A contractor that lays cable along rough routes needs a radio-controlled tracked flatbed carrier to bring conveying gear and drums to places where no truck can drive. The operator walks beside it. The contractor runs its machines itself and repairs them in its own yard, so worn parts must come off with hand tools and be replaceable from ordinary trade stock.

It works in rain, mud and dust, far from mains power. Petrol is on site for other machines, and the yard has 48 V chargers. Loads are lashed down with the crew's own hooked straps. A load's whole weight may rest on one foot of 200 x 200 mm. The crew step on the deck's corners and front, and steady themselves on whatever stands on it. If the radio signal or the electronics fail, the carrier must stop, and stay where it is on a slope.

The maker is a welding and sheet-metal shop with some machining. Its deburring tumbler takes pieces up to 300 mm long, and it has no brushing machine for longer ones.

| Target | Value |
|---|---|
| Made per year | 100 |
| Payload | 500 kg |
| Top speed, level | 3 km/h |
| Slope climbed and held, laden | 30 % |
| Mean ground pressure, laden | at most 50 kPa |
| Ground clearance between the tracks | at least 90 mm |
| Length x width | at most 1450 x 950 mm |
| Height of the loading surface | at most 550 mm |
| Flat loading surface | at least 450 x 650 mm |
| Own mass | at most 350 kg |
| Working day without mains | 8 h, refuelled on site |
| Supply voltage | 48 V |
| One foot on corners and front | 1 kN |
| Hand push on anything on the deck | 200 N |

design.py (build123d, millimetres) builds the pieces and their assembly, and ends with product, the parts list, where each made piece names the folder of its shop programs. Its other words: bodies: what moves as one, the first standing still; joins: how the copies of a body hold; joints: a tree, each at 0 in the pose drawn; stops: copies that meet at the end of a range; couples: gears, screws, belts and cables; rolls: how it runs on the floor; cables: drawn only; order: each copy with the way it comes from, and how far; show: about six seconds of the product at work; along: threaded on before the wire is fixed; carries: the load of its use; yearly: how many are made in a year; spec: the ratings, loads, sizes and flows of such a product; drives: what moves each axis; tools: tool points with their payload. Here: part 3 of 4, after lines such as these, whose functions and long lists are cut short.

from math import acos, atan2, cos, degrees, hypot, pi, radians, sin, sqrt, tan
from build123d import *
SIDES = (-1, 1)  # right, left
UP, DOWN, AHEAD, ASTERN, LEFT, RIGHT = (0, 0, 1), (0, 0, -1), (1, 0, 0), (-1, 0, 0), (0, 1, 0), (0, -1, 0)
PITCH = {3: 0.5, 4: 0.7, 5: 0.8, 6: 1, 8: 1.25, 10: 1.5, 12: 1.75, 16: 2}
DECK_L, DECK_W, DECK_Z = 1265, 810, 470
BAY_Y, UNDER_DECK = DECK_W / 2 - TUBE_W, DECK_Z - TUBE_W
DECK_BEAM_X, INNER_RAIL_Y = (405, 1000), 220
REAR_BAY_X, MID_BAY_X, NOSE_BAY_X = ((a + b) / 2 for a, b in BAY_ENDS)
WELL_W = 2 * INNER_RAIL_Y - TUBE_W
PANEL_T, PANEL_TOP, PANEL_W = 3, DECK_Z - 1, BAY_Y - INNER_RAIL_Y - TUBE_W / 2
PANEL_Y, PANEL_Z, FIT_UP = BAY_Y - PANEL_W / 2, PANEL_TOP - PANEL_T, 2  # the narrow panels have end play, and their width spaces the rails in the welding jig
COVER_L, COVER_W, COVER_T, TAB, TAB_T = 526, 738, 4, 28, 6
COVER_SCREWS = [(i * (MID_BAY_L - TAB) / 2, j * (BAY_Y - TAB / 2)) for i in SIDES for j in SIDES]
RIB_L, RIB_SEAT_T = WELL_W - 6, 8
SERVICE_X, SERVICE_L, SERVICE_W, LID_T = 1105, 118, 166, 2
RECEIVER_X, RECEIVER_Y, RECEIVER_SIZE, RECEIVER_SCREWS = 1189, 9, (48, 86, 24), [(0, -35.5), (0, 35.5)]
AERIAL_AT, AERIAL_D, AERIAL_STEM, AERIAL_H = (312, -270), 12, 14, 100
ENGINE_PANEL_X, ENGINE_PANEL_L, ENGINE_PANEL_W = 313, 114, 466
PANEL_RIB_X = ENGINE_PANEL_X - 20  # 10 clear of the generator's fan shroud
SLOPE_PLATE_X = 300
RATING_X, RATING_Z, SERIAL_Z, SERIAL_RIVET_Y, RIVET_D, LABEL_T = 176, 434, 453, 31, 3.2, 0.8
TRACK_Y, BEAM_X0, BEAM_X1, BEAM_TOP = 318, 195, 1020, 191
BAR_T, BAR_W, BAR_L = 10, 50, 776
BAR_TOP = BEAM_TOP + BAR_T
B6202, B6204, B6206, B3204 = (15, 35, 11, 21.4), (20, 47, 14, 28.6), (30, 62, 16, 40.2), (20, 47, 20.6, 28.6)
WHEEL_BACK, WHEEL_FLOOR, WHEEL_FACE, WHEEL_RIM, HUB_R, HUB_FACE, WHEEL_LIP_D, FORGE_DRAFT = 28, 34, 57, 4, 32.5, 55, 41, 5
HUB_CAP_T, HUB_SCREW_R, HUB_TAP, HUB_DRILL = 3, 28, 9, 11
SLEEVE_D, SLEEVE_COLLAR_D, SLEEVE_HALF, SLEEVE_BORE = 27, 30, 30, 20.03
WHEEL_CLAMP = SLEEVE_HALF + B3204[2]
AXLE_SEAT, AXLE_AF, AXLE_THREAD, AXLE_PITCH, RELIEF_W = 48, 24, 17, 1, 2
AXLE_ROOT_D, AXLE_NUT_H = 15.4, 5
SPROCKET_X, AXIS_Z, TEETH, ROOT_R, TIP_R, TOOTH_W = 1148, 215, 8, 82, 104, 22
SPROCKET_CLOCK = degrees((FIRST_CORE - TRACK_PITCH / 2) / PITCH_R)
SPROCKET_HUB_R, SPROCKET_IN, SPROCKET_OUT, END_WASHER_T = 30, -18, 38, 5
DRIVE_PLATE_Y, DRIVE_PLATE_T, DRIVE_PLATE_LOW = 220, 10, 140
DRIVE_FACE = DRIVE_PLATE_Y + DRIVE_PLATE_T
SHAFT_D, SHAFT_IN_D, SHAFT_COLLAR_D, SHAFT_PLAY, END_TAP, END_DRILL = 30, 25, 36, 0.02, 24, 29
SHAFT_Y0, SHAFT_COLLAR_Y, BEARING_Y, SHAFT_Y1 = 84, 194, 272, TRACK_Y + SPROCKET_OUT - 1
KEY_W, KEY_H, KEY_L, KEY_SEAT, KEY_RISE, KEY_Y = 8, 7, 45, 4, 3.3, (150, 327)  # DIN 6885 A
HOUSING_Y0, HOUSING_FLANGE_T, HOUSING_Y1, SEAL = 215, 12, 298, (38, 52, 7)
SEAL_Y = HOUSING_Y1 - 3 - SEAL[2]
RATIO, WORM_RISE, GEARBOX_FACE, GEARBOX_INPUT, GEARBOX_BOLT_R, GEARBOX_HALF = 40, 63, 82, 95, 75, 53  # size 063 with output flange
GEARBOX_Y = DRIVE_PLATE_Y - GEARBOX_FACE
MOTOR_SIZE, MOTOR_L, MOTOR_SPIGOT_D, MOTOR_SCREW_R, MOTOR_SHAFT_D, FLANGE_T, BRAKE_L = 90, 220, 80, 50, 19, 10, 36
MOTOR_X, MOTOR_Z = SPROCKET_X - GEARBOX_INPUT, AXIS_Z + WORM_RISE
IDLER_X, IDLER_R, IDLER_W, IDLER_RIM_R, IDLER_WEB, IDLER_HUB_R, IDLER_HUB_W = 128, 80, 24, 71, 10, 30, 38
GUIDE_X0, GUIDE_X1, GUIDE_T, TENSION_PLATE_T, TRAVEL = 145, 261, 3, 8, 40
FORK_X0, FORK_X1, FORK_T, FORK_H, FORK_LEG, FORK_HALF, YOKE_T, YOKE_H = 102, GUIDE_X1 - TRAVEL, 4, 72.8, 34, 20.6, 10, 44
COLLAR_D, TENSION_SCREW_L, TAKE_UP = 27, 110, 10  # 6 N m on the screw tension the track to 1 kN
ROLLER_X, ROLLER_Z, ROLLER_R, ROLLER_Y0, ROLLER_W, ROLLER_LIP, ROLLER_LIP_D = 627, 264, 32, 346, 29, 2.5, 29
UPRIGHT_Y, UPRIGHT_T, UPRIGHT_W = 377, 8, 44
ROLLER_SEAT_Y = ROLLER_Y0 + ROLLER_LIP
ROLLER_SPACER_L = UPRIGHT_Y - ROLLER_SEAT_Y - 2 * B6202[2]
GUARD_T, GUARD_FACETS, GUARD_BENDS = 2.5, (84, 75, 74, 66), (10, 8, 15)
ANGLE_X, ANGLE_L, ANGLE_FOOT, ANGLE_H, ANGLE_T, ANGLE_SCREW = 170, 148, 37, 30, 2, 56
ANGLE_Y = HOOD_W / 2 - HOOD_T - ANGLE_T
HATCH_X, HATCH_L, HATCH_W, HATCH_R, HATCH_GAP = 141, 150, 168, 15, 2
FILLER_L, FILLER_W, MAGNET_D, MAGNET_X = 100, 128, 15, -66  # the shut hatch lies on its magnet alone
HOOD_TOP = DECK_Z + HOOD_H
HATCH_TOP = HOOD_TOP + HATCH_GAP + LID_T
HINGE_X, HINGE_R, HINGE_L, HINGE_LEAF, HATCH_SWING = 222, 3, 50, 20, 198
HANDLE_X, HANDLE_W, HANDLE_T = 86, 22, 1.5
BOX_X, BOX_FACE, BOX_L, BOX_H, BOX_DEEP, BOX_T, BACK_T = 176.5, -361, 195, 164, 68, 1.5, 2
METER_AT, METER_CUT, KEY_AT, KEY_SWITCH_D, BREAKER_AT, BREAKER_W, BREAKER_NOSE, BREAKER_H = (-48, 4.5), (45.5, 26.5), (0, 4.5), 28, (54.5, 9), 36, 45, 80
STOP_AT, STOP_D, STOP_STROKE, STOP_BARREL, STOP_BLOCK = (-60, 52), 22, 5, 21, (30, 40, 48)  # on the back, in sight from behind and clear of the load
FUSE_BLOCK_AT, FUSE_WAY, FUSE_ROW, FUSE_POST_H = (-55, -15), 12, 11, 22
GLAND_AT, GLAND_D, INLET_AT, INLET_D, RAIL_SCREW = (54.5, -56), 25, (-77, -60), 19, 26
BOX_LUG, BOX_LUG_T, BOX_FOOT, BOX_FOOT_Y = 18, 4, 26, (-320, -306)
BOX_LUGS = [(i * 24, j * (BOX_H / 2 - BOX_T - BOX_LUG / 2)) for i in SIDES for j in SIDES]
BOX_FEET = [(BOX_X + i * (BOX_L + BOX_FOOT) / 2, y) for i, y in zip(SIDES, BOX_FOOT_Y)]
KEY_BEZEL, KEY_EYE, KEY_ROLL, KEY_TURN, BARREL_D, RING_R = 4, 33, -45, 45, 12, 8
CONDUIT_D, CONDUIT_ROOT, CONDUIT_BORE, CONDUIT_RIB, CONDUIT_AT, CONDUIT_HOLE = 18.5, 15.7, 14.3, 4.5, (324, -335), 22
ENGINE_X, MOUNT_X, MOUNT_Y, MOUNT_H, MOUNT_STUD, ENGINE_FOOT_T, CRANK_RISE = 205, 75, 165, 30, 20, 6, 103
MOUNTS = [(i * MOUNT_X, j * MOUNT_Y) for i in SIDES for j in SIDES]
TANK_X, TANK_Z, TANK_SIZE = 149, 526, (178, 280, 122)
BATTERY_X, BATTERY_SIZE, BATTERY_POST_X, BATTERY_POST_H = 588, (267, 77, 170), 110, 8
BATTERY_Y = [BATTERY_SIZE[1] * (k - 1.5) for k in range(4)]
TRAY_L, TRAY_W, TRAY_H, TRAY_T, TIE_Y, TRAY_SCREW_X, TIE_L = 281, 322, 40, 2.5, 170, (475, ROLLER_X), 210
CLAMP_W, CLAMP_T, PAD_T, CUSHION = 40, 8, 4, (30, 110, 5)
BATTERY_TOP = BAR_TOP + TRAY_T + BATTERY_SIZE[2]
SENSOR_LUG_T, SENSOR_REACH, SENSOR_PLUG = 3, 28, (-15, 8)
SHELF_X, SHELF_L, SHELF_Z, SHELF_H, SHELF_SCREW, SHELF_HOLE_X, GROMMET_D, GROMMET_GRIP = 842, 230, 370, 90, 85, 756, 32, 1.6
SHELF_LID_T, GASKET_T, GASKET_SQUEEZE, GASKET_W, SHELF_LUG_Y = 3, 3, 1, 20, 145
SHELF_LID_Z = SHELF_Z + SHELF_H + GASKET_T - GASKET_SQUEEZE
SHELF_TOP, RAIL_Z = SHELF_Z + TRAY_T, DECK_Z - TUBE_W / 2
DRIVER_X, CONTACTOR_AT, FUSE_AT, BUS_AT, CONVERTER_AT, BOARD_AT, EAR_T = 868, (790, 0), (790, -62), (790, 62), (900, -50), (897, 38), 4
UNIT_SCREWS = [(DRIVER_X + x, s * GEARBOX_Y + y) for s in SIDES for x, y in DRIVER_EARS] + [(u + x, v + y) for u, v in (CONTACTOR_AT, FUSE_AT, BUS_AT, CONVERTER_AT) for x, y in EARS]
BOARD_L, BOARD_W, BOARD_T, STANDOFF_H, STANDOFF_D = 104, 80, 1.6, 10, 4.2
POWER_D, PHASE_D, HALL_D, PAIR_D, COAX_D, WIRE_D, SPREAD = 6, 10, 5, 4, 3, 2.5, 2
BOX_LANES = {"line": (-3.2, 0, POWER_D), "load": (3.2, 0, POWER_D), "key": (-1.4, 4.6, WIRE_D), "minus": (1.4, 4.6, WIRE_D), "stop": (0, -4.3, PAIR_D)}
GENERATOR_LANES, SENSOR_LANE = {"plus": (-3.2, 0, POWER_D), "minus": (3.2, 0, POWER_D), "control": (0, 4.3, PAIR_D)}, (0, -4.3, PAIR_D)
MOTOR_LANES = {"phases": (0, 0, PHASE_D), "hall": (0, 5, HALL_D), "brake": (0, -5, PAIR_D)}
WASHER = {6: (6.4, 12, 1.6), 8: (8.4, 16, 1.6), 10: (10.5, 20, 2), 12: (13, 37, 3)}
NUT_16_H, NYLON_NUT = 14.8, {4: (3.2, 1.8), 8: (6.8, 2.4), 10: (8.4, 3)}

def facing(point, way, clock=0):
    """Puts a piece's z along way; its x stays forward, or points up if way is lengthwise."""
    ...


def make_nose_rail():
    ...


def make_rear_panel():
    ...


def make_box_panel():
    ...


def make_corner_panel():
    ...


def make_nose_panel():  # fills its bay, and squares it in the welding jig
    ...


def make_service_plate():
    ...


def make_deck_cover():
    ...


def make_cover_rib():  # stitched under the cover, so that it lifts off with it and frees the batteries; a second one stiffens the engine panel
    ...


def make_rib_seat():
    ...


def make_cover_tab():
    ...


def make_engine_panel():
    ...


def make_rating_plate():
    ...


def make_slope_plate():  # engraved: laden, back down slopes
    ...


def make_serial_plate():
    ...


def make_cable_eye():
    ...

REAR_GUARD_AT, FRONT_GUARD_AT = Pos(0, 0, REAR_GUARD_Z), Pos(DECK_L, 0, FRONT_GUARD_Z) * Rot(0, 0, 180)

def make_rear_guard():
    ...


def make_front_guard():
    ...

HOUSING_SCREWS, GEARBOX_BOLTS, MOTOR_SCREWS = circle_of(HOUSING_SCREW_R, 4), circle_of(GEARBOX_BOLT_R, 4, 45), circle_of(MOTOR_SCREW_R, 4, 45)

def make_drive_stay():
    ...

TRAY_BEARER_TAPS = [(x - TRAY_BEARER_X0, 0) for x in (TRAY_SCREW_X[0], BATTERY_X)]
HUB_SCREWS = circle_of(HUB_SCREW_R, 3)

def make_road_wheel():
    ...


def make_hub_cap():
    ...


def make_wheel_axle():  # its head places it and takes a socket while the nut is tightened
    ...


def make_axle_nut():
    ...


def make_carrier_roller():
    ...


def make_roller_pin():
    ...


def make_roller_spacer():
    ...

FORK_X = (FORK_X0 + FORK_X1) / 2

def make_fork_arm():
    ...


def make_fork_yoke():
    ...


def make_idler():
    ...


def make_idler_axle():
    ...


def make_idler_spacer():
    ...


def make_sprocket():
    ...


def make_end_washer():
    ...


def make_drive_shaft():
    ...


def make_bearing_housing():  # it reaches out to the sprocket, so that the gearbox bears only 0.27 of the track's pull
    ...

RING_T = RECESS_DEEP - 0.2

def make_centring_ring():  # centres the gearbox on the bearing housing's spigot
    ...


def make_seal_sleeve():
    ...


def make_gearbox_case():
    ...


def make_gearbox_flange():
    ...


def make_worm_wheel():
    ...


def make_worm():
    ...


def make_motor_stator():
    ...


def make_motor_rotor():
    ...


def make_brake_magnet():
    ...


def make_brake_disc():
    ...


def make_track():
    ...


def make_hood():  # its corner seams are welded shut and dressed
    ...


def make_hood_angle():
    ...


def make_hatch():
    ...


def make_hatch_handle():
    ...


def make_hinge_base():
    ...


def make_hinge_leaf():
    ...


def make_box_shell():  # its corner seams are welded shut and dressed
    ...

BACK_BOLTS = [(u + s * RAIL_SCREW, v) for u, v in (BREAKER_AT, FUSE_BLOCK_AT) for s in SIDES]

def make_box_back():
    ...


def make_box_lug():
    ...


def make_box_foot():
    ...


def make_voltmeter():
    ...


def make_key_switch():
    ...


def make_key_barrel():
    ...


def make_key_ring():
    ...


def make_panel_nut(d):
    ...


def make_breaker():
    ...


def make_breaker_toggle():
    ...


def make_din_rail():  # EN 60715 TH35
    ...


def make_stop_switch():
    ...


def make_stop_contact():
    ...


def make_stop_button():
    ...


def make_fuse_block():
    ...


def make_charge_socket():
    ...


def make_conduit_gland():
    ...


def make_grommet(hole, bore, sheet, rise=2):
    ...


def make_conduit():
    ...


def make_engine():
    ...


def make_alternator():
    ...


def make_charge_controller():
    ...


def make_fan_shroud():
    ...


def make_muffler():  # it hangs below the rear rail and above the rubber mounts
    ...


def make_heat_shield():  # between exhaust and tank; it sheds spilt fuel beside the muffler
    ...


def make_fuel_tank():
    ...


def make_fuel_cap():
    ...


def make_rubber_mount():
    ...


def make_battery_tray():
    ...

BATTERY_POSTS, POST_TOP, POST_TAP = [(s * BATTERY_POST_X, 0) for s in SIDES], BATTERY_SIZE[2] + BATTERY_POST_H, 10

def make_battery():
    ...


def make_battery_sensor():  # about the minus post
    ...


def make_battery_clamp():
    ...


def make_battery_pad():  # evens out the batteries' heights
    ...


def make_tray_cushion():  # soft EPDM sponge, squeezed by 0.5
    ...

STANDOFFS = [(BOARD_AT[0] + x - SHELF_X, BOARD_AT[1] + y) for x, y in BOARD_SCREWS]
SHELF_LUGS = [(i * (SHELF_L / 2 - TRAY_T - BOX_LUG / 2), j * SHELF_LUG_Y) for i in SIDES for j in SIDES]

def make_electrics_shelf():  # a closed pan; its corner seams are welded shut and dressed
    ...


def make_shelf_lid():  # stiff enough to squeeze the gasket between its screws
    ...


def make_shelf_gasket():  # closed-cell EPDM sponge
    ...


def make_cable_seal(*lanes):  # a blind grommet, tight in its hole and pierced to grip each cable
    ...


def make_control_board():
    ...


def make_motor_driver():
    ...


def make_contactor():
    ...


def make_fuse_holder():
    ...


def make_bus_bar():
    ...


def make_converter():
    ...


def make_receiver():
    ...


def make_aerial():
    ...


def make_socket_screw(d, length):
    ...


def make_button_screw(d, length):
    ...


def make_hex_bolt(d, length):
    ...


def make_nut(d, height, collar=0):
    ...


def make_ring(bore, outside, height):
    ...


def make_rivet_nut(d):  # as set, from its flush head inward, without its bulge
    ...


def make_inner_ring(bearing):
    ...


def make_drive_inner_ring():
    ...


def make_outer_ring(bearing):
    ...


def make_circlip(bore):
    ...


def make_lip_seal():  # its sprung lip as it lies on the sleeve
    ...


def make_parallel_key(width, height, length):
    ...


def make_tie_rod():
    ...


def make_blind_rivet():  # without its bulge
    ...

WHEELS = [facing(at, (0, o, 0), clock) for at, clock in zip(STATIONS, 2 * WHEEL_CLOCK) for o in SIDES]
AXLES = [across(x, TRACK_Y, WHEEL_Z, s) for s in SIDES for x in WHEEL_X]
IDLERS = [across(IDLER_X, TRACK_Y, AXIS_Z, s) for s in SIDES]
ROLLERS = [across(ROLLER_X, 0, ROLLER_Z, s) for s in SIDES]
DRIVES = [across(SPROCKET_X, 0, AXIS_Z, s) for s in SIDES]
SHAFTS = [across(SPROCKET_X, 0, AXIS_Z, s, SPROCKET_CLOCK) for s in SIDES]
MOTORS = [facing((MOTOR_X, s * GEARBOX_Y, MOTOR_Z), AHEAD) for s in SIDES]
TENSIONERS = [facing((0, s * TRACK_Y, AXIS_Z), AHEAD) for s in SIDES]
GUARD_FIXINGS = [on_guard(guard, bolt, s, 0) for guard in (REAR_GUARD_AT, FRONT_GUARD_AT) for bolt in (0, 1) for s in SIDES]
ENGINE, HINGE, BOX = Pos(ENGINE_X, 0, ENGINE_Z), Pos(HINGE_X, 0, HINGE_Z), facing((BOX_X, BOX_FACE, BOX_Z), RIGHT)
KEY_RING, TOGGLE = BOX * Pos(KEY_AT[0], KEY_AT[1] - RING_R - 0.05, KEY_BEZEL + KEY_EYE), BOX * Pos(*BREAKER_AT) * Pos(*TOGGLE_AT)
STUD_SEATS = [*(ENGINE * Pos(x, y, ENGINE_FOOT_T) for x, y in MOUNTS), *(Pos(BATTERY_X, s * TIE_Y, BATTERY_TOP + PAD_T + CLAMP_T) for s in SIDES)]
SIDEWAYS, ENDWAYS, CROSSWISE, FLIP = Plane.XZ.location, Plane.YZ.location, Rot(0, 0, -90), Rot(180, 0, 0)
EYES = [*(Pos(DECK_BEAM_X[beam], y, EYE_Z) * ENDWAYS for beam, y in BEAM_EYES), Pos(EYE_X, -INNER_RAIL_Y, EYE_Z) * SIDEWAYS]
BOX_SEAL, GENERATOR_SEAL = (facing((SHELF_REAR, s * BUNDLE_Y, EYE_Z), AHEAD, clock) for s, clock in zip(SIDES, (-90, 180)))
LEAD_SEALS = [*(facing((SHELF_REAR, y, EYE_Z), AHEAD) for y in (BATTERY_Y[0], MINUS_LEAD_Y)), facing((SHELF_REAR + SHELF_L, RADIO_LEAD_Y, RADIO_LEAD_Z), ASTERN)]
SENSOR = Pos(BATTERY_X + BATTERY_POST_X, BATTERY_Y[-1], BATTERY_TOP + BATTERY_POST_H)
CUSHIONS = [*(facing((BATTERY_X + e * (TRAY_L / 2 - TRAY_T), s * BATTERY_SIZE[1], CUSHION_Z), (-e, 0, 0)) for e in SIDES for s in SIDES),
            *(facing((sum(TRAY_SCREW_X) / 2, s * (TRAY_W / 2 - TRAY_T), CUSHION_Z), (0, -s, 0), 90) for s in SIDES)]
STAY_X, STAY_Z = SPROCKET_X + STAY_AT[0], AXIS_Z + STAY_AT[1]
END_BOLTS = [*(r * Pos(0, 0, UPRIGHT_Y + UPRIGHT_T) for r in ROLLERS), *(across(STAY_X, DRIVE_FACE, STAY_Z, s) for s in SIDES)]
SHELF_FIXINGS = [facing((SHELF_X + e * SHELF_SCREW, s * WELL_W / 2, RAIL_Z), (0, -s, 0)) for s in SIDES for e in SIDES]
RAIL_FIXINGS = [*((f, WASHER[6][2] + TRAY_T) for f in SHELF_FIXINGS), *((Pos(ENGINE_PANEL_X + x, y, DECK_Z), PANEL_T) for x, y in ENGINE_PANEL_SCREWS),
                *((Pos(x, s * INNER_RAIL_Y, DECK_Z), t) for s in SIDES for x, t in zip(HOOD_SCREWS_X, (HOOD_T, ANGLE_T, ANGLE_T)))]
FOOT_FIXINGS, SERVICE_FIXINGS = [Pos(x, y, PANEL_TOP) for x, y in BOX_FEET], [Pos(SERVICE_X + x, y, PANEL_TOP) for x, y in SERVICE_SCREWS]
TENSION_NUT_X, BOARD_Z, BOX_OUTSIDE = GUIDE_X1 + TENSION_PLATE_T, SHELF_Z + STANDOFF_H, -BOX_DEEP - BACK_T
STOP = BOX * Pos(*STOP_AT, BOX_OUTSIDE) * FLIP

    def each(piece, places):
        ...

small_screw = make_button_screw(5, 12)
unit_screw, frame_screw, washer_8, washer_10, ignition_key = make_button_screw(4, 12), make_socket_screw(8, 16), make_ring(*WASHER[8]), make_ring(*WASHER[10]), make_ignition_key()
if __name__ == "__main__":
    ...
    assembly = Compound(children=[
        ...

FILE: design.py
        *each(make_nose_rail(), [Pos(NOSE_BAY_X, s * INNER_RAIL_Y, RAIL_Z) for s in SIDES]),  # Nose rail
        Pos(REAR_BAY_X, -PANEL_Y, PANEL_Z) * make_box_panel(),  # Box panel-1
        Pos(REAR_BAY_X, PANEL_Y, PANEL_Z) * make_rear_panel(),  # Rear panel-1
        *each(make_corner_panel(), [Pos(NOSE_BAY_X, s * PANEL_Y, PANEL_Z) for s in SIDES]),  # Corner panel
        Pos(NOSE_BAY_X, 0, PANEL_Z) * make_nose_panel(),  # Nose panel-1
        *each(make_cover_tab(), [Pos(MID_BAY_X + x, y, DECK_Z - TAB_T) for x, y in COVER_SCREWS]),  # Cover tab
        *each(make_rib_seat(), [Pos(MID_BAY_X, s * WELL_W / 2, UNDER_DECK - RIB_SEAT_T) for s in SIDES]),  # Rib seat
        *each(make_cable_eye(), EYES),  # Cable eye

        *each(make_wheel_axle(), AXLES),  # Wheel axle
        *each(make_road_wheel(), WHEELS),  # Road wheel
        *each(make_inner_ring(B3204), [w * Pos(0, 0, SLEEVE_HALF) for w in WHEELS]),  # Wheel bearing inner
        *each(make_outer_ring(B3204), [w * Pos(0, 0, SLEEVE_HALF) for w in WHEELS]),  # Wheel bearing outer
        *each(make_axle_nut(), [a * Pos(0, 0, WHEEL_CLAMP) for a in AXLES]),  # Axle nut
        *each(make_hub_cap(), [w * Pos(0, 0, HUB_FACE) for w in WHEELS]),  # Hub cap
        *each(make_button_screw(3, 10), [w * Pos(x, y, HUB_FACE + HUB_CAP_T) for w in WHEELS for x, y in HUB_SCREWS]),  # Hub screw

        *each(make_fork_arm(), [facing((FORK_X, s * TRACK_Y + o * FORK_HALF, AXIS_Z), (0, o, 0)) for s in SIDES for o in SIDES]),  # Fork arm
        *each(make_fork_yoke(), [t * Pos(0, 0, FORK_X1 - YOKE_T) for t in TENSIONERS]),  # Fork yoke
        *each(make_hex_bolt(16, TENSION_SCREW_L), [t * Pos(0, 0, FORK_X1 + TENSION_SCREW_L) for t in TENSIONERS]),  # Tension screw
        *each(make_nut(16, NUT_16_H), [t * Pos(0, 0, TENSION_NUT_X + NUT_16_H) for t in TENSIONERS]),  # Lock nut
        *each(make_idler(), IDLERS),  # Idler
        *each(make_idler_axle(), IDLERS),  # Idler axle
        *each(make_idler_spacer(), [i * Pos(0, 0, B6204[2]) for i in IDLERS]),  # Idler spacer
        *each(make_inner_ring(B6204), [i * Pos(0, 0, z) for i in IDLERS for z in (-B6204[2], 0)]),  # Idler bearing inner
        *each(make_outer_ring(B6204), [i * Pos(0, 0, z) for i in IDLERS for z in (-B6204[2], 0)]),  # Idler bearing outer
        *each(make_circlip(47), [i * Pos(0, 0, B6204[2]) for i in IDLERS]),  # Idler circlip
        *each(make_ring(*WASHER[12]), [i * Rot(a, 0, 0) * Pos(0, 0, FORK_HALF + FORK_T) for i in IDLERS for a in (0, 180)]),  # Washer M12
        *each(make_socket_screw(12, 25), [i * Rot(a, 0, 0) * Pos(0, 0, FORK_HALF + FORK_T + WASHER[12][2]) for i in IDLERS for a in (0, 180)]),  # Idler screw

        *each(make_carrier_roller(), [r * Pos(0, 0, ROLLER_Y0) for r in ROLLERS]),  # Carrier roller
        *each(make_roller_pin(), [r * Pos(0, 0, ROLLER_SEAT_Y) for r in ROLLERS]),  # Roller pin
        *each(make_inner_ring(B6202), [r * Pos(0, 0, ROLLER_SEAT_Y + z) for r in ROLLERS for z in (0, B6202[2])]),  # Roller bearing inner
        *each(make_outer_ring(B6202), [r * Pos(0, 0, ROLLER_SEAT_Y + z) for r in ROLLERS for z in (0, B6202[2])]),  # Roller bearing outer
        *each(make_circlip(35), [r * Pos(0, 0, UPRIGHT_Y - ROLLER_SPACER_L) for r in ROLLERS]),  # Roller circlip
        *each(make_roller_spacer(), [r * Pos(0, 0, UPRIGHT_Y - ROLLER_SPACER_L) for r in ROLLERS]),  # Roller spacer

        *each(make_gearbox_case(), [Pos(SPROCKET_X, s * GEARBOX_Y, AXIS_Z) for s in SIDES]),  # Gearbox case
        *each(make_gearbox_flange(), [d * Pos(0, 0, GEARBOX_Y) for d in DRIVES]),  # Gearbox flange
        *each(make_worm_wheel(), [d * Pos(0, 0, GEARBOX_Y) for d in SHAFTS]),  # Worm wheel
        *each(make_worm(), MOTORS),  # Worm
        *each(make_motor_stator(), MOTORS),  # Motor stator
        *each(make_motor_rotor(), MOTORS),  # Motor rotor
        *each(make_brake_magnet(), [m * Pos(0, 0, -MOTOR_L) for m in MOTORS]),  # Brake magnet
        *each(make_brake_disc(), [m * Pos(0, 0, -MOTOR_L) for m in MOTORS]),  # Brake disc
        *each(make_parallel_key(6, 6, 28), [m * Pos(MOTOR_SHAFT_D / 2 - 3.5, 0, 23) for m in MOTORS]),  # Motor key
        *each(make_socket_screw(6, 20), [m * Pos(x, y, -FLANGE_T) * FLIP for m in MOTORS for x, y in MOTOR_SCREWS]),  # Motor screw
        *each(washer_10, [d * Pos(x, y, DRIVE_FACE) for d in DRIVES for x, y in GEARBOX_BOLTS]),  # Washer M10
        *each(make_hex_bolt(10, 35), [d * Pos(x, y, DRIVE_FACE + WASHER[10][2]) for d in DRIVES for x, y in GEARBOX_BOLTS]),  # Gearbox bolt
        *each(make_nut(10, *NYLON_NUT[10]), [d * Pos(x, y, DRIVE_PLATE_Y - FLANGE_T) * FLIP for d in DRIVES for x, y in GEARBOX_BOLTS]),  # Gearbox nut
        facing((STAY_X, 0, STAY_Z), LEFT) * make_drive_stay(),  # Drive stay-1
        *each(washer_10, END_BOLTS),  # Washer M10
        *each(make_hex_bolt(10, 25), [seat * Pos(0, 0, WASHER[10][2]) for seat in END_BOLTS]),  # End bolt
        *each(make_drive_shaft(), SHAFTS),  # Drive shaft
        *each(make_parallel_key(KEY_W, KEY_H, KEY_L), [f * Pos(d / 2 - KEY_SEAT, 0, y) for f in SHAFTS for y, d in zip(KEY_Y, (SHAFT_IN_D, SHAFT_D))]),  # Shaft key
        *each(make_bearing_housing(), DRIVES),  # Bearing housing
        *each(make_centring_ring(), [d * Pos(0, 0, DRIVE_PLATE_Y - RING_T) for d in DRIVES]),  # Centring ring
        *each(make_drive_inner_ring(), [d * Pos(0, 0, BEARING_Y) for d in DRIVES]),  # Drive bearing inner
        *each(make_outer_ring(B6206), [d * Pos(0, 0, BEARING_Y) for d in DRIVES]),  # Drive bearing outer
        *each(make_circlip(62), [d * Pos(0, 0, BEARING_Y) * FLIP for d in DRIVES]),  # Drive circlip
        *each(make_lip_seal(), [d * Pos(0, 0, SEAL_Y) for d in DRIVES]),  # Lip seal
        *each(make_socket_screw(8, 20), [d * Pos(x, y, DRIVE_FACE + HOUSING_FLANGE_T) for d in DRIVES for x, y in HOUSING_SCREWS]),  # Housing screw
        *each(make_seal_sleeve(), [d * Pos(0, 0, BEARING_Y + B6206[2]) for d in SHAFTS]),  # Seal sleeve
        *each(make_sprocket(), [d * Pos(0, 0, TRACK_Y) for d in SHAFTS]),  # Sprocket
        *each(make_end_washer(), [d * Pos(0, 0, TRACK_Y + SPROCKET_OUT) for d in SHAFTS]),  # End washer
        *each(make_socket_screw(10, 25), [d * Pos(0, 0, TRACK_Y + SPROCKET_OUT + END_WASHER_T) for d in SHAFTS]),  # End screw
        *each(make_track(), [Pos(0, s * TRACK_Y, 0) * SIDEWAYS for s in SIDES]),  # Track

        *each(make_rubber_mount(), [ENGINE * Pos(x, y, -MOUNT_H) for x, y in MOUNTS]),  # Rubber mount
        ENGINE * make_engine(),  # Engine-1
        ENGINE * make_alternator(),  # Alternator-1
        ENGINE * make_charge_controller(),  # Charge controller-1
        ENGINE * make_fan_shroud(),  # Fan shroud-1
        ENGINE * make_muffler(),  # Muffler-1
        ENGINE * make_heat_shield(),  # Heat shield-1
        ENGINE * make_fuel_tank(),  # Fuel tank-1
        Pos(HATCH_X, 0, TANK_Z + TANK_SIZE[2] + 6) * make_fuel_cap(),  # Fuel cap-1
        Pos(BATTERY_X, 0, BAR_TOP) * make_battery_tray(),  # Battery tray-1
        *each(make_tray_cushion(), CUSHIONS),  # Tray cushion
        *each(make_battery(), [Pos(BATTERY_X, y, BAR_TOP + TRAY_T) * Rot(0, 0, 180 * k) for k, y in enumerate(BATTERY_Y)]),  # Battery
        SENSOR * make_battery_sensor(),  # Battery sensor-1
        Pos(BATTERY_X, 0, BATTERY_TOP) * make_battery_pad(),  # Battery pad-1
        Pos(BATTERY_X, 0, BATTERY_TOP + PAD_T) * make_battery_clamp(),  # Battery clamp-1
        *each(make_tie_rod(), [Pos(BATTERY_X, s * TIE_Y, BEAM_TOP + TIE_L) for s in SIDES]),  # Tie rod
        *each(washer_8, STUD_SEATS),  # Washer M8
        *each(make_nut(8, *NYLON_NUT[8]), [seat * Pos(0, 0, WASHER[8][2]) for seat in STUD_SEATS]),  # Nut M8

        Pos(SHELF_X, 0, SHELF_Z) * make_electrics_shelf(),  # Electrics shelf-1
        *each(make_rivet_nut(4), [Pos(x, y, SHELF_TOP) * FLIP for x, y in UNIT_SCREWS]),  # Rivet nut M4
        *each(make_motor_driver(), [Pos(DRIVER_X, s * GEARBOX_Y, SHELF_TOP) for s in SIDES]),  # Motor driver
        Pos(*CONTACTOR_AT, SHELF_TOP) * make_contactor(),  # Contactor-1
        Pos(*FUSE_AT, SHELF_TOP) * make_fuse_holder(),  # Fuse holder-1
        Pos(*BUS_AT, SHELF_TOP) * make_bus_bar(),  # Bus bar-1
        Pos(*CONVERTER_AT, SHELF_TOP) * make_converter(),  # Converter-1
        *each(unit_screw, [Pos(x, y, SHELF_TOP + EAR_T) for x, y in UNIT_SCREWS]),  # Unit screw
        Pos(*BOARD_AT, BOARD_Z) * make_control_board(),  # Control board-1
        *each(make_ring(3, STANDOFF_D, STANDOFF_H), [Pos(SHELF_X + x, y, SHELF_Z) for x, y in STANDOFFS]),  # Standoff
        *each(make_button_screw(3, 6), [Pos(SHELF_X + x, y, BOARD_Z + BOARD_T) for x, y in STANDOFFS]),  # Board screw
        BOX_SEAL * make_cable_seal(*BOX_LANES.values()),  # Box cable seal-1
        GENERATOR_SEAL * make_cable_seal(*GENERATOR_LANES.values()),  # Generator cable seal-1

        *each(make_cable_seal(*MOTOR_LANES.values()), [Pos(SHELF_HOLE_X, s * GEARBOX_Y, SHELF_Z) for s in SIDES]),  # Motor cable seal
        *each(make_cable_seal((0, 0, POWER_D)), LEAD_SEALS),  # Single cable seal
        Pos(SHELF_X, 0, SHELF_LID_Z) * make_shelf_lid(),  # Shelf lid-1
        Pos(SHELF_X, 0, SHELF_LID_Z - GASKET_T) * make_shelf_gasket(),  # Shelf gasket-1
        *each(make_grommet(GROMMET_D, 27, TRAY_T), EYES),  # Grommet
        Pos(RECEIVER_X, RECEIVER_Y, PANEL_Z) * make_receiver(),  # Receiver-1
        Pos(*AERIAL_AT, PANEL_TOP) * make_aerial(),  # Aerial-1
        Pos(*AERIAL_AT, PANEL_Z) * FLIP * make_panel_nut(AERIAL_D),  # Aerial nut-1

        BOX * make_box_shell(),  # Box shell-1
        BOX * Pos(0, 0, BOX_OUTSIDE) * make_box_back(),  # Box back-1
        *each(make_box_lug(), [*(BOX * Pos(x, y, -BOX_DEEP) for x, y in BOX_LUGS), *(Pos(SHELF_X + x, y, SHELF_Z + SHELF_H - BOX_LUG_T) for x, y in SHELF_LUGS)]),  # Box lug
        *each(make_box_foot(), [Pos(x, y, PANEL_TOP) * Rot(0, 0, -90 * s) for s, (x, y) in zip(SIDES, BOX_FEET)]),  # Box foot
        BOX * Pos(*METER_AT) * make_voltmeter(),  # Voltmeter-1
        BOX * Pos(*KEY_AT) * Rot(0, 0, KEY_ROLL) * make_key_switch(),  # Key switch-1
        BOX * Pos(*KEY_AT) * Rot(0, 0, KEY_ROLL) * make_key_barrel(),  # Key barrel-1
        BOX * Pos(*KEY_AT, -BOX_T) * FLIP * make_panel_nut(KEY_SWITCH_D),  # Key switch nut-1
        BOX * Pos(*KEY_AT, KEY_BEZEL) * Rot(0, 0, KEY_ROLL) * ignition_key,  # Ignition key-1
        KEY_RING * make_key_ring(),  # Key ring-1
        KEY_RING * Pos(0, -RING_R - 1.75 - KEY_EYE, 0) * Rot(-90, 0, 90) * ignition_key,  # Ignition key-2
        BOX * Pos(*BREAKER_AT) * make_breaker(),  # Breaker-1
        TOGGLE * Rot(35, 0, 0) * make_breaker_toggle(),  # Breaker toggle-1
        BOX * Pos(*BREAKER_AT, -BOX_DEEP) * make_din_rail(),  # DIN rail-1
        BOX * Pos(*FUSE_BLOCK_AT, -BOX_DEEP) * make_fuse_block(),  # Fuse block-1
        *each(unit_screw, [BOX * Pos(x, y, BOX_OUTSIDE) * FLIP for x, y in BACK_BOLTS]),  # Unit screw
        *each(make_nut(4, *NYLON_NUT[4]), [BOX * Pos(x, y, t - BOX_DEEP) for (x, y), t in zip(BACK_BOLTS, (1, 1, EAR_T, EAR_T))]),  # Nut M4
        STOP * make_stop_switch(),  # Stop switch-1
        STOP * make_stop_button(),  # Stop button-1
        STOP * make_stop_contact(),  # Stop contact-1
        STOP * Pos(0, 0, -BACK_T) * FLIP * make_panel_nut(STOP_D),  # Stop switch nut-1
        BOX * Pos(*INLET_AT, BOX_OUTSIDE) * FLIP * make_charge_socket(),  # Charge socket-1
        BOX * Pos(*INLET_AT, -BOX_DEEP) * make_panel_nut(INLET_D),  # Charge socket nut-1
        BOX * Pos(*GLAND_AT, BOX_OUTSIDE) * FLIP * make_conduit_gland(),  # Conduit gland-1
        BOX * Pos(*GLAND_AT, -BOX_DEEP) * make_panel_nut(GLAND_D),  # Gland nut-1
        Pos(0, 0, 0) * make_conduit(),  # Conduit-1
        Pos(*CONDUIT_AT, PANEL_Z) * make_grommet(CONDUIT_HOLE, CONDUIT_D, PANEL_T, 3),  # Deck grommet-1

        Pos(0, 0, DECK_Z) * make_hood(),  # Hood-1
        *each(make_hood_angle(), [Pos(ANGLE_X, s * ANGLE_Y, DECK_Z) * Rot(0, 0, 90 - 90 * s) for s in SIDES]),  # Hood angle
        Pos(HATCH_X, 0, HOOD_TOP + HATCH_GAP) * make_hatch(),  # Hatch-1
        Pos(HATCH_X + MAGNET_X, 0, HOOD_TOP) * make_ring(0, MAGNET_D, HATCH_GAP),  # Hatch magnet-1
        Pos(HANDLE_X, 0, HATCH_TOP) * make_hatch_handle(),  # Hatch handle-1
        HINGE * make_hinge_base(),  # Hinge base-1
        HINGE * make_hinge_leaf(),  # Hinge leaf-1
        Pos(MID_BAY_X, 0, DECK_Z) * make_deck_cover(),  # Deck cover-1
        *each(make_cover_rib(), [Pos(x, 0, RAIL_Z) * CROSSWISE for x in (MID_BAY_X, PANEL_RIB_X)]),  # Cover rib
        Pos(ENGINE_PANEL_X, 0, DECK_Z) * make_engine_panel(),  # Engine panel-1
        Pos(SERVICE_X, 0, PANEL_TOP) * make_service_plate(),  # Service plate-1
        *each(make_rivet_nut(6), [f * FLIP for f, _ in RAIL_FIXINGS]),  # Rivet nut M6
        *each(make_ring(*WASHER[6]), SHELF_FIXINGS),  # Packing washer
        *each(make_button_screw(6, 16), [f * Pos(0, 0, grip) for f, grip in RAIL_FIXINGS]),  # Panel screw
        *each(make_button_screw(6, 10), [Pos(MID_BAY_X + x, y, DECK_Z + COVER_T) for x, y in COVER_SCREWS]),  # Cover screw
        *each(make_button_screw(4, 8), [BOX * Pos(x, y, BOX_OUTSIDE) * FLIP for x, y in BOX_LUGS]),  # Back screw
        *each(unit_screw, [Pos(SHELF_X + x, y, SHELF_LID_Z + SHELF_LID_T) for x, y in SHELF_LUGS]),  # Unit screw
        *each(make_rivet_nut(5), [f * FLIP for f in FOOT_FIXINGS + SERVICE_FIXINGS]),  # Rivet nut M5
        *each(make_button_screw(5, 16), [f * Pos(0, 0, BOX_LUG_T) for f in FOOT_FIXINGS]),  # Foot screw
        *each(small_screw, [Pos(RECEIVER_X + x, RECEIVER_Y + y, PANEL_TOP) for x, y in RECEIVER_SCREWS]),  # Small screw
        *each(small_screw, [*(f * Pos(0, 0, LID_T) for f in SERVICE_FIXINGS), SENSOR * Pos(0, 0, SENSOR_LUG_T)]),  # Small screw
        REAR_GUARD_AT * make_rear_guard(),  # Rear guard-1
        FRONT_GUARD_AT * make_front_guard(),  # Front guard-1
        *each(make_rivet_nut(8), [f * FLIP for f in GUARD_FIXINGS[:2]]),  # Rivet nut M8
        *each(washer_8, [f * Pos(0, 0, GUARD_T) for f in GUARD_FIXINGS]),  # Washer M8
        *each(make_socket_screw(8, 20), [f * Pos(0, 0, GUARD_T + WASHER[8][2]) for f in GUARD_FIXINGS[:2]]),  # Rail screw
        *each(frame_screw, [f * Pos(0, 0, GUARD_T + WASHER[8][2]) for f in GUARD_FIXINGS[2:]]),  # Frame screw
        *each(frame_screw, [Pos(x, s * TIE_Y, BAR_TOP + TRAY_T) for x in TRAY_SCREW_X for s in SIDES]),  # Frame screw
        facing((RATING_X, -DECK_W / 2, RATING_Z), RIGHT) * make_rating_plate(),  # Rating plate-1
        facing((SLOPE_PLATE_X, -DECK_W / 2, RATING_Z), RIGHT) * make_slope_plate(),  # Slope plate-1
        facing((0, 0, SERIAL_Z), ASTERN) * make_serial_plate(),  # Serial plate-1
        *each(make_blind_rivet(), [facing((-LABEL_T, s * SERIAL_RIVET_Y, SERIAL_Z), ASTERN) for s in SIDES]),  # Blind rivet
    ])


# ---------------------------------------------------------------- pieces

TEAL, GOLD, ZINC, BLACK, PLASTIC, ALLOY = "#08aecb paint", "#dcae48 zinc steel", "zinc steel", "blackened steel", "black plastic", "aluminium"
S235, S355, DC01, C45 = "mild steel S235", "structural steel S355", "steel DC01", "steel C45"
GEARBOX = "worm gearbox reducer size 063, 40:1, output flange, hollow shaft 25"
MOTOR = "brushless motor 48 V 1500 W, 4.8 N m at 3000 rpm, 3500 rpm at most, with Hall sensors and 12 V spring brake set to 1.8 N m"
GENERATOR = "petrol range-extender generator 2 kW for a 48 V battery, with electric start and charge controller 57.6 V 35 A"
KEY_UNIT = "key switch 60 V 5 A with two capped keys"
BREAKER, STOP_UNIT, BUTT_HINGE = "DC circuit breaker 2 pole 63 A 250 V", "emergency stop switch 22 mm, twist to release, with clip-on NC contact block 10 A", "weld-on butt hinge 50 mm"


def made(material, finish, *names):
    return {name: {"folder": name.lower().replace(" ", "_"), "material": material, "finish": finish} for name in names}


def bought(name, finish, material, grams, *threads, **more):
    return {"bought": name, "finish": finish, "material": material, "grams": grams, **({"threads": list(threads)} if threads else {}), **more}


def thread(d, z0, z1, at=(0, 0), male=False, pitch=None):
    return {"male": male, "d": d, "pitch": pitch or PITCH[d], "from": [*at, z0], "to": [*at, z1]}


PIECES = {
    **made(S235, TEAL, "Track beam", "Beam cap", "Wheel bracket", "Axle sleeve", "Tension housing", "Tension plate", "Cross member", "Roller bar", "Roller upright",
           "Tray bearer", "Post", "Drive plate", "Cradle plate", "Engine bearer", "Guard lug", "Side rail", "Rail cap", "Rear rail", "Front rail", "Deck beam", "Hood rail",
           "Middle rail", "Nose rail", "Box panel", "Rear panel", "Corner panel", "Nose panel", "Cover tab", "Cable eye", "Fork arm", "Fork yoke", "End washer",
           "Battery tray", "Battery clamp", "Electrics shelf", "Cover rib", "Rib seat", "Engine panel", "Box lug", "Box foot", "Hood", "Housing gusset", "Drive stay",
           "Post cap", "Headboard bar"),
    **made(S355, TEAL, "Rear guard", "Front guard", "Deck cover"),
    **made(DC01, TEAL, "Box shell", "Box back", "Hood angle", "Hatch", "Hatch handle", "Service plate", "Shelf lid"),
    **made(C45, GOLD, "Road wheel", "Hub cap", "Carrier roller"),
    **made(C45, ZINC, "Wheel axle", "Idler axle", "Idler spacer", "Roller pin", "Roller spacer", "Seal sleeve", "Drive shaft", "Centring ring"),
    **made(C45, "black paint", "Bearing housing"),
    **made("ductile iron", GOLD, "Idler"),
    **made("alloy steel 42CrMo4", "black paint", "Sprocket"),
    **made("aluminium 5052-H32", ALLOY, "Rating plate", "Serial plate", "Slope plate"),
    **made("foam", "black rubber", "Shelf gasket", "Tray cushion"),
    **made("rubber EPDM", "black rubber", "Battery pad"),
    **made("FR4", "green plastic", "Control board"),
    **{name: {"bought": size, "finish": ZINC} for name, size in {
        "Hub screw": "ISO7380 M3x10", "Motor screw": "ISO4762 M6x20", "Washer M10": "ISO7089 M10", "Gearbox bolt": "ISO4017 M10x35",
        "Gearbox nut": "ISO7040 M10", "End bolt": "ISO4017 M10x25", "Housing screw": "ISO4762 M8x20", "Tie rod": f"ROD M8x{TIE_L}", "Washer M8": "ISO7089 M8",
        "Nut M8": "ISO7040 M8", "Nut M4": "ISO10511 M4", "Unit screw": "ISO7380 M4x12", "Back screw": "ISO7380 M4x8", "Standoff": "STANDOFF M3x10",
        "Board screw": "ISO7380 M3x6", "Panel screw": "ISO7380 M6x16", "Cover screw": "ISO7380 M6x10", "Packing washer": "ISO7089 M6", "Small screw": "ISO7380 M5x12",
        "Foot screw": "ISO7380 M5x16", "Frame screw": "ISO4762 M8x16", "Rail screw": "ISO4762 M8x20", "Hatch magnet": f"MAGNET {MAGNET_D}x{HATCH_GAP}"}.items()},
    **{name: {"bought": size, "finish": BLACK} for name, size in {
        "Tension screw": f"ISO4017 M16x{TENSION_SCREW_L}", "Lock nut": "ISO4032 M16", "Idler screw": "ISO4762 M12x25", "End screw": "ISO4762 M10x25"}.items()},
    **{f"{use} bearing {ring}": {"bought": f"BEARING {size}"} for use, size in (("Idler", 6204), ("Roller", 6202)) for ring in ("inner", "outer")},
    "Wheel bearing inner": bought("double-row angular contact ball bearing 3204-2RS", "steel", "bearing steel 100Cr6", 55),
    "Wheel bearing outer": bought("double-row angular contact ball bearing 3204-2RS", "steel", "bearing steel 100Cr6", 105),
    "Drive bearing inner": bought("ball bearing 6206-2RS C3", "steel", "bearing steel 100Cr6", 65),
    "Drive bearing outer": bought("ball bearing 6206-2RS C3", "steel", "bearing steel 100Cr6", 135),
    "Axle nut": bought("bearing lock nut KM3, M17x1, set with thread locker", ZINC, C45, 13, thread(AXLE_THREAD, 0, AXLE_NUT_H, pitch=AXLE_PITCH)),
    "Washer M12": bought("large plain washer ISO 7093, 13 x 37 x 3", GOLD, S235, 22),
    "Weld nut": bought("plain hexagon nut M16, unplated, for welding", TEAL, S235, 34, thread(16, 0, NUT_16_H)),
    "Roller circlip": bought("circlip DIN 472 35x1.5", BLACK, "spring steel", 3.5, flexible=True),
    "Idler circlip": bought("circlip DIN 472 47x1.75", BLACK, "spring steel", 6, flexible=True),
    "Drive circlip": bought("circlip DIN 472 62x2", BLACK, "spring steel", 11, flexible=True),
    "Lip seal": bought("shaft seal DIN 3760 38x52x7", "black rubber", "rubber NBR", 14),
    "Shaft key": bought("parallel key DIN 6885 A 8x7x45", "steel", C45, 19),
    "Motor key": bought("parallel key DIN 6885 A 6x6x28", "steel", C45, 8),
    "Gearbox case": bought(GEARBOX, "dark grey paint", "aluminium A380", 3200, *({"male": False, "d": 6, "pitch": 1, "from": [-GEARBOX_INPUT, y, WORM_RISE + z],
                                                                                  "to": [FLANGE_T - GEARBOX_INPUT, y, WORM_RISE + z]} for y, z in MOTOR_SCREWS)),
    "Gearbox flange": bought(GEARBOX, "dark grey paint", "aluminium A380", 650),
    "Worm wheel": bought(GEARBOX, "bronze", "phosphor bronze", 1950),
    "Worm": bought(GEARBOX, "steel", "case-hardening steel 16MnCr5", 850),
    "Motor stator": bought(MOTOR, "black paint", "aluminium 6063-T6", 4200),
    "Motor rotor": bought(MOTOR, "steel", C45, 2300),
    "Brake magnet": bought(MOTOR, "black paint", S235, 750),
    "Brake disc": bought(MOTOR, "dark grey plastic", "bakelite", 60),
    "Track": bought("endless rubber track belt 150 x 72 x 37 with steel cords and cores", "black rubber", "rubber NR", 12500),
    "Rubber mount": bought("rubber bobbin mount 40 x 30 with M8 studs", "black rubber", "rubber NR", 85, thread(8, 0, -BAR_T, male=True), thread(8, MOUNT_H, MOUNT_H + 20, male=True)),
    "Engine": bought(GENERATOR, ALLOY, "aluminium A380", 11000),
    "Alternator": bought(GENERATOR, ALLOY, "aluminium A380", 6500),
    "Charge controller": bought(GENERATOR, "black paint", "aluminium 6063-T6", 500),
    "Heat shield": bought(GENERATOR, ZINC, DC01, 170),
    "Fan shroud": bought(GENERATOR, "black paint", DC01, 1700),
    "Muffler": bought(GENERATOR, BLACK, DC01, 1200),
    "Fuel tank": bought(GENERATOR, "#8e1119 paint", DC01, 1500),
    "Fuel cap": bought(GENERATOR, "chrome", DC01, 80),
    "Battery": bought("sealed lead-acid battery 12 V 32 Ah, 6-EVF-32, with lifting loops", "dark grey plastic", "ABS", 9700, *(thread(5, POST_TOP, POST_TOP - POST_TAP, at) for at in BATTERY_POSTS)),
    "Battery sensor": bought("battery sensor 60 V 100 A, shunt and thermistor, sealed", PLASTIC, "copper", 70),
    "Motor driver": bought("brushless motor driver 48 V 45 A, 90 A peak, supply current set to 30 A, alarm output, potted", ALLOY, "aluminium 6063-T6", 750),
    "Contactor": bought("sealed DC contactor 48 V 200 A, coil 12 V, with precharge resistor", PLASTIC, "PBT-GF30", 380),
    "Fuse holder": bought("two-way fuse holder with bolt-down fuses 70 A and 50 A, 70 V", PLASTIC, "PBT-GF30", 130),
    "Bus bar": bought("negative bus bar 150 A, five studs", PLASTIC, "PBT-GF30", 110),
    "Converter": bought("DC-DC converter 48 V to 12 V 10 A, potted", ALLOY, "aluminium A380", 220),
    "Receiver": bought("radio receiver 5 V 2.4 GHz, sealed, with stop relay 5 A, aerial socket and brass inserts", PLASTIC, "ABS", 90, *(thread(5, 0, -10, at) for at in RECEIVER_SCREWS)),
    "Aerial": bought("rubber aerial 2.4 GHz, panel mount M12x1, with coaxial lead", PLASTIC, "PA6", 45, thread(AERIAL_D, 0, -AERIAL_STEM, male=True, pitch=1)),
    "Aerial nut": bought("panel nut M12x1", "chrome", "brass C360", 3, thread(AERIAL_D, 0, 4, pitch=1)),
    **{f"{use} cable seal": bought(f"membrane grommet IP67 for a 32 hole, for {leads}", "black rubber", "rubber EPDM", 7)
       for use, leads in (("Box", "cables 2 x 6, 4 and 2 x 2.5"), ("Generator", "cables 2 x 6 and 4"), ("Motor", "cables 10, 5 and 4"), ("Single", "one cable of 6"))},
    "Grommet": bought("cable grommet for a 32 hole", "black rubber", "rubber EPDM", 4),
    "Deck grommet": bought("cable grommet for a 22 hole", "black rubber", "rubber EPDM", 2),
    "Voltmeter": bought("snap-in panel voltmeter 48 x 29, 0 to 100 V DC", PLASTIC, "ABS", 20),
    "Key switch": bought(KEY_UNIT, PLASTIC, "zinc", 80, thread(KEY_SWITCH_D, 0, -14, male=True, pitch=1.5)),
    "Key barrel": bought(KEY_UNIT, "chrome", "zinc", 12),
    "Fuse block": bought("fuse block with minus bar, blade fuses 7.5 A and 5 A 58 V", PLASTIC, "PA6 V0", 40),
    "Key switch nut": bought("panel nut M28x1.5", PLASTIC, "PA6", 2, thread(KEY_SWITCH_D, 0, 4, pitch=1.5)),
    "Ignition key": bought(KEY_UNIT, PLASTIC, "PA6", 14),
    "Key ring": bought("split key ring 17 mm", "chrome", "spring steel", 0.5),
    "Breaker": bought(BREAKER, "white plastic", "PA6 V0", 210),
    "Breaker toggle": bought(BREAKER, "#d8353a plastic", "PA6 V0", 4),
    "DIN rail": bought("DIN rail TH35 x 7.5, 64 long", ZINC, DC01, 23),
    "Stop switch": bought(STOP_UNIT, "yellow plastic", "PA6 V0", 20, thread(STOP_D, 0, -9, male=True, pitch=1)),
    "Stop button": bought(STOP_UNIT, "red plastic", "PA6 V0", 7),
    "Stop contact": bought(STOP_UNIT, PLASTIC, "PA6 V0", 25),
    "Stop switch nut": bought("panel nut M22x1", PLASTIC, "PA6", 1, thread(STOP_D, 0, 4, pitch=1)),
    "Charge socket": bought("charging socket GX20 2 pin with cap, 60 V 10 A", PLASTIC, "zinc", 35, thread(INLET_D, 0, -14, male=True, pitch=1)),
    "Charge socket nut": bought("panel nut M19x1", "chrome", "brass C360", 5, thread(INLET_D, 0, 4, pitch=1)),
    "Conduit gland": bought("conduit gland M25x1.5 for AD18.5", PLASTIC, "PA6", 10, thread(GLAND_D, 0, -8, male=True, pitch=1.5)),
    "Gland nut": bought("panel nut M25x1.5", PLASTIC, "PA6", 2, thread(GLAND_D, 0, 4, pitch=1.5)),
    "Conduit": bought("corrugated conduit hose AD18.5", PLASTIC, "PA6", 30, flexible=True),
    "Hinge base": bought(BUTT_HINGE, TEAL, DC01, 25),
    "Hinge leaf": bought(BUTT_HINGE, TEAL, DC01, 16),
    **{f"Rivet nut M{d}": bought(f"blind rivet nut M{d}, knurled, flush head", ZINC, "cold-heading steel C10C", grams, thread(d, d - 1, 2 * d)) for d, grams in ((4, 1), (5, 1.5), (6, 3.3), (8, 5.5))},
    "Blind rivet": bought("blind rivet ISO 15977 3.2x8", ALLOY, "aluminium 5052-H32", 0.3),
}
PIECES["Tray bearer"]["threads"] = [thread(8, BAR_T, 0, at) for at in TRAY_BEARER_TAPS]


# ---------------------------------------------------------------- bodies, joins, joints and order

def n(name, *numbers):
    return [f"{name}-{k}" for k in numbers]


def run(name, first, last):
    return n(name, *range(first, last + 1))


def of(k, *names):
    return [f"{name}-{k}" for name in names]


def share(name, k, count, skip=0):
    """The k-th set of so many copies."""
    return run(name, skip + count * (k - 1) + 1, skip + count * k)


def rings(use, k):
    return of(k, f"{use} bearing inner", f"{use} bearing outer")


def joined(how, first, *others):
    return [[first, other, how] for other in others]


def put(copies, way=None, travel=60):
    return {"put": [copies] if isinstance(copies, str) else copies, **({"from": way, "travel": travel} if way else {})}


def group(name, *steps):
    return {"group": name, "steps": list(steps)}


def joint(name, at, axis=LEFT, kind="hinge", on="frame", **more):
    return {"name": name, "type": kind, "on": on, "moves": name, "at": at, "axis": axis, **more}


SLACKEN, TIGHTEN = 360 * TRAVEL / PITCH[16], 360 * TAKE_UP / PITCH[16]
bodies, joins, joints, couples, stops, drives, beam_steps, gear_steps = {"frame": []}, [], [], [], [], [], [], []

for k, (s, side) in enumerate(zip(SIDES, ("right", "left")), 1):
    out, inward, beam, rail, track, pair = (0, s, 0), (0, -s, 0), f"Track beam-{k}", f"Side rail-{k}", f"Track-{k}", (2 * k - 1, 2 * k)
    sprocket, rotor, fork, idler, screw, lock, roller = (f"{side} {b}" for b in ("sprocket", "rotor", "fork", "idler", "tension screw", "lock nut", "carrier roller"))
    rear_post, front_post = n("Post", *pair)

    # Frame: MIG fillet welds; the flush panels are stitched from below, and the weld nut is plugged for coating
    joins += joined("weld", beam, *share("Wheel bracket", k, 8), *n("Tension housing", *pair), *of(k, "Beam cap", "Tension plate"), *n("Cross member", 1, 2), "Roller bar-1")
    joins += joined("weld", f"Tension plate-{k}", *n("Tension housing", *pair), f"Weld nut-{k}")
    joins += [join for i in pair for join in joined("weld", f"Housing gusset-{i}", beam, f"Tension housing-{i}")]
    joins += joined("weld", "Roller bar-1", *of(k, "Roller upright", "Tray bearer")) + joined("weld", "Cross member-1", f"Tray bearer-{k}")
    joins += joined("weld", rear_post, *of(1, "Cross member", "Deck beam"), f"Cradle plate-{k}") + joined("weld", front_post, *of(2, "Cross member", "Deck beam"), f"Drive plate-{k}")
    joins += joined("weld", f"Cradle plate-{k}", *of(k, "Hood rail", "Guard lug"), *n("Engine bearer", 1, 2))
    joins += joined("weld", f"Drive plate-{k}", f"Nose rail-{k}", "Front rail-1", *n("Guard lug", 5 - k, 7 - k))
    joins += joined("weld", rail, *n("Rail cap", *pair), *of(1, "Rear rail", "Front rail"), *n("Deck beam", 1, 2), *n("Cover tab", k, k + 2))
    joins += joined("weld", f"Hood rail-{k}", *of(1, "Rear rail", "Deck beam")) + joined("weld", f"Middle rail-{k}", *n("Deck beam", 1, 2), f"Rib seat-{k}")
    joins += joined("weld", f"Nose rail-{k}", "Deck beam-2", *of(1, "Front rail", "Nose panel"))
    joins += joined("weld", ("Box panel-1", "Rear panel-1")[k - 1], rail, f"Hood rail-{k}") + joined("weld", f"Corner panel-{k}", rail, f"Nose rail-{k}")
    joins += joined("weld", f"Fork yoke-{k}", *n("Fork arm", *pair))
    joins += joined("weld", f"Post-{k + 4}", "Deck beam-1", f"Post cap-{k}", *run("Headboard bar", 1, 3))
    beam_steps.append(group(f"{side} beam", put(beam), put(share("Wheel bracket", k, 8)[::2], RIGHT), put(share("Axle sleeve", k, 4), LEFT, 80),
                            put(share("Wheel bracket", k, 8)[1::2], LEFT), put(f"Tension housing-{pair[0]}", RIGHT), put(f"Tension housing-{pair[1]}", LEFT),
                            put(n("Housing gusset", *pair), DOWN), put(f"Tension plate-{k}", UP, 100), put(of(k, "Weld nut", "Beam cap"), AHEAD)))

    numbers = range(8 * k - 7, 8 * k + 1)
    inner_wheels, outer_wheels = numbers[2 - k::2], numbers[k - 1::2]
    for w in numbers:
        name, station = f"road wheel {w}", (w + 1) // 2
        bodies[name] = [*of(w, "Road wheel", "Wheel bearing outer", "Hub cap"), *share("Hub screw", w, 3)]
        joins += [[f"Wheel bracket-{w}", f"Axle sleeve-{station}", "weld"], [*of(w, "Wheel bearing outer", "Road wheel"), "press"]]
        joints.append(joint(name, (WHEELS[w - 1] * Pos(0, 0, SLEEVE_HALF + B3204[2] / 2)).position))
        couples.append({"follows": name, "drive": sprocket, "between": [f"Road wheel-{w}", f"Sprocket-{k}"], "belt": track})
        gear_steps.append(group(name, put(f"Road wheel-{w}"), put(rings("Wheel", w), RIGHT if w % 2 else LEFT)))
    for way, wheels, fastener in ((inward, inner_wheels, "Wheel axle"), (out, outer_wheels, "Axle nut")):
        gear_steps += [put([f"@road wheel {w}" for w in wheels], way), put(share(fastener, k, 4), way, 130)]
    for way, wheels in ((inward, inner_wheels), (out, outer_wheels)):
        gear_steps += [put(n("Hub cap", *wheels), way), put([c for w in wheels for c in share("Hub screw", w, 3)], way)]

    line = (FORK_X1, s * TRACK_Y, AXIS_Z)
    bodies[fork] = [*n("Fork arm", *pair), *of(k, "Fork yoke", "Idler axle", "Idler spacer"), *n("Idler bearing inner", *pair), *n("Washer M12", *pair), *n("Idler screw", *pair)]
    bodies[idler] = [*of(k, "Idler", "Idler circlip"), *n("Idler bearing outer", *pair)]
    bodies[screw], bodies[lock] = of(k, "Tension screw"), of(k, "Lock nut")
    joins += joined("press", f"Idler-{k}", *n("Idler bearing outer", *pair))
    joints += [joint(fork, line, AHEAD, "slide", range=[-TAKE_UP, TRAVEL], after={screw: SLACKEN}, holds_by=of(k, "Tension screw", "Fork yoke")),
               joint(idler, (IDLER_X, s * TRACK_Y, AXIS_Z), on=fork),
               joint(screw, line, AHEAD, "screw", pitch=PITCH[16], range=[-TIGHTEN, SLACKEN], after={lock: TIGHTEN, fork: -TAKE_UP}, holds_by=of(k, "Lock nut", "Weld nut")),
               joint(lock, line, AHEAD, "screw", on=screw, pitch=PITCH[16], range=[0, TIGHTEN])]
    couples.append({"follows": idler, "drive": sprocket, "between": of(k, "Idler", "Sprocket"), "belt": track})
    stops.append({"joint": fork, "at": TRAVEL, "between": of(k, "Fork yoke", "Tension plate")})
    gear_steps += [
        group(idler, put(f"Idler-{k}"), *(put(rings("Idler", i), out) for i in pair), put(f"Idler circlip-{k}", out), put(f"Idler axle-{k}", inward), put(f"Idler spacer-{k}", out)),
        group(fork, put(f"Fork yoke-{k}"), put(f"Fork arm-{pair[0]}", RIGHT), put(f"Fork arm-{pair[1]}", LEFT), put(f"@{idler}", ASTERN, 120),
              *(put(f"{name}-{i}", way) for i, way in zip(pair, (out, inward)) for name in ("Washer M12", "Idler screw"))),
        put(f"@{fork}", ASTERN, 240), group(screw, put(f"Tension screw-{k}"), put(f"Lock nut-{k}", ASTERN, 90)), put(f"@{screw}", AHEAD, 75)]

    # Carrier roller
    bodies[roller] = [*of(k, "Carrier roller", "Roller circlip"), *n("Roller bearing outer", *pair)]
    joins += joined("press", f"Carrier roller-{k}", *n("Roller bearing outer", *pair))
    joints.append(joint(roller, (ROLLER_X, s * (ROLLER_Y0 + ROLLER_W / 2), ROLLER_Z)))
    couples.append({"follows": roller, "drive": sprocket, "between": of(k, "Carrier roller", "Sprocket"), "belt": track})
    gear_steps += [group(roller, put(f"Carrier roller-{k}"), *(put(rings("Roller", i), out) for i in pair), put(f"Roller circlip-{k}", out), put(f"Roller pin-{k}", inward), put(f"Roller spacer-{k}", out)),
                   put(f"@{roller}", inward, 40), put(f"Washer M10-{8 + k}", out), put(f"End bolt-{k}", out)]

    # Drive: 4.8 N m x 40 x 0.74 = 140 N m at 36 A, and 220 at 57 A; from rest, where the worm gives 0.4, the driver's 90 A start with 190. 3500 rpm are 3 km/h.
    # Laden, a sprocket needs 35 N m on the level, 136 (35 A, at 2.2 km/h) up a 30 % ramp and 160 (41 A, at half speed) in a pivot turn.
    # Going down that ramp laden, the brakes stop it in 0.4 m with 2.8 kN; the tail would lift at 3.2 kN. The worm helps them hold it there.
    bodies[sprocket] = [*of(k, "Sprocket", "Drive shaft", "Seal sleeve", "End washer", "End screw", "Drive bearing inner", "Worm wheel"), *n("Shaft key", *pair)]
    bodies[rotor] = of(k, "Motor rotor", "Motor key", "Worm", "Brake disc")
    joins += [[*of(k, "Drive bearing inner", "Drive shaft"), "press"], *joined("press", f"Bearing housing-{k}", *of(k, "Drive bearing outer", "Lip seal"))]
    joints += [joint(sprocket, (SPROCKET_X, s * BEARING_Y, AXIS_Z)), joint(rotor, (MOTOR_X, s * GEARBOX_Y, MOTOR_Z), AHEAD)]
    couples.append({"follows": rotor, "drive": sprocket, "ratio": RATIO, "between": of(k, "Worm", "Worm wheel"), "unit": True})
    drives.append({"joint": sprocket, "by": of(k, "Motor stator", "Motor rotor"), "rated": 140, "peak": 220, "speed": 525, "brake": True})
    gear_steps += [
        group(f"{side} motor", put(of(k, "Motor stator", "Motor rotor", "Brake magnet", "Brake disc")), put(f"Motor key-{k}", UP)),
        group(f"{side} geared motor", put(of(k, "Gearbox case", "Gearbox flange", "Worm wheel", "Worm")), put(f"@{side} motor", ASTERN), put(share("Motor screw", k, 4), ASTERN, 260)),
        group(f"{side} shaft", put(f"Bearing housing-{k}"), put(f"Lip seal-{k}", inward), put(rings("Drive", k), inward), put(f"Drive circlip-{k}", inward),
              put(f"Drive shaft-{k}", inward, 150), put(f"Seal sleeve-{k}", out, 120), put(n("Shaft key", *pair), (cos(radians(SPROCKET_CLOCK)), 0, sin(radians(SPROCKET_CLOCK))))),
        put(f"@{side} shaft", out, 330), put(share("Housing screw", k, 4), out), put(f"Centring ring-{k}", inward, 150),
        {"put": [f"@{side} geared motor"], "path": [[0, -140 * s, 0], [480, 0, 0]]}, put(share("Washer M10", k, 4), out), put(share("Gearbox bolt", k, 4), out),
        *({"put": share("Gearbox nut", i, 2), "path": [[0, -15 * s, 0], [0, 0, 20 * s * row], [260, 0, 0]]} for i, row in zip(pair, SIDES)),
        put(f"Sprocket-{k}", out, 120), put(f"End washer-{k}", out), put(f"End screw-{k}", out)]

bodies |= {"hatch": of(1, "Hatch", "Hatch handle", "Hinge leaf"), "breaker": ["Breaker toggle-1"], "stop button": ["Stop button-1"],
           "key": of(1, "Key barrel", "Ignition key"), "spare key": ["Key ring-1", "Ignition key-2"]}
joints += [joint("hatch", HINGE.position, range=[0, HATCH_SWING], holds_by="hand"),  # its magnet keeps it shut; open, it lies back on its hinge
           joint("breaker", TOGGLE.position, ASTERN, range=[0, 70], holds_by=of(1, "Breaker toggle", "Breaker")),
           joint("stop button", STOP.position, RIGHT, "slide", range=[0, STOP_STROKE], holds_by=of(1, "Stop button", "Stop switch")),
           joint("key", (BOX * Pos(*KEY_AT)).position, range=[0, KEY_TURN], holds_by=of(1, "Key barrel", "Key switch")),
           joint("spare key", (BOX * Pos(*KEY_AT, KEY_BEZEL + KEY_EYE)).position, on="key", range=[-KEY_TURN, 0], slack=True)]  # its ring swings every way in the key's eye
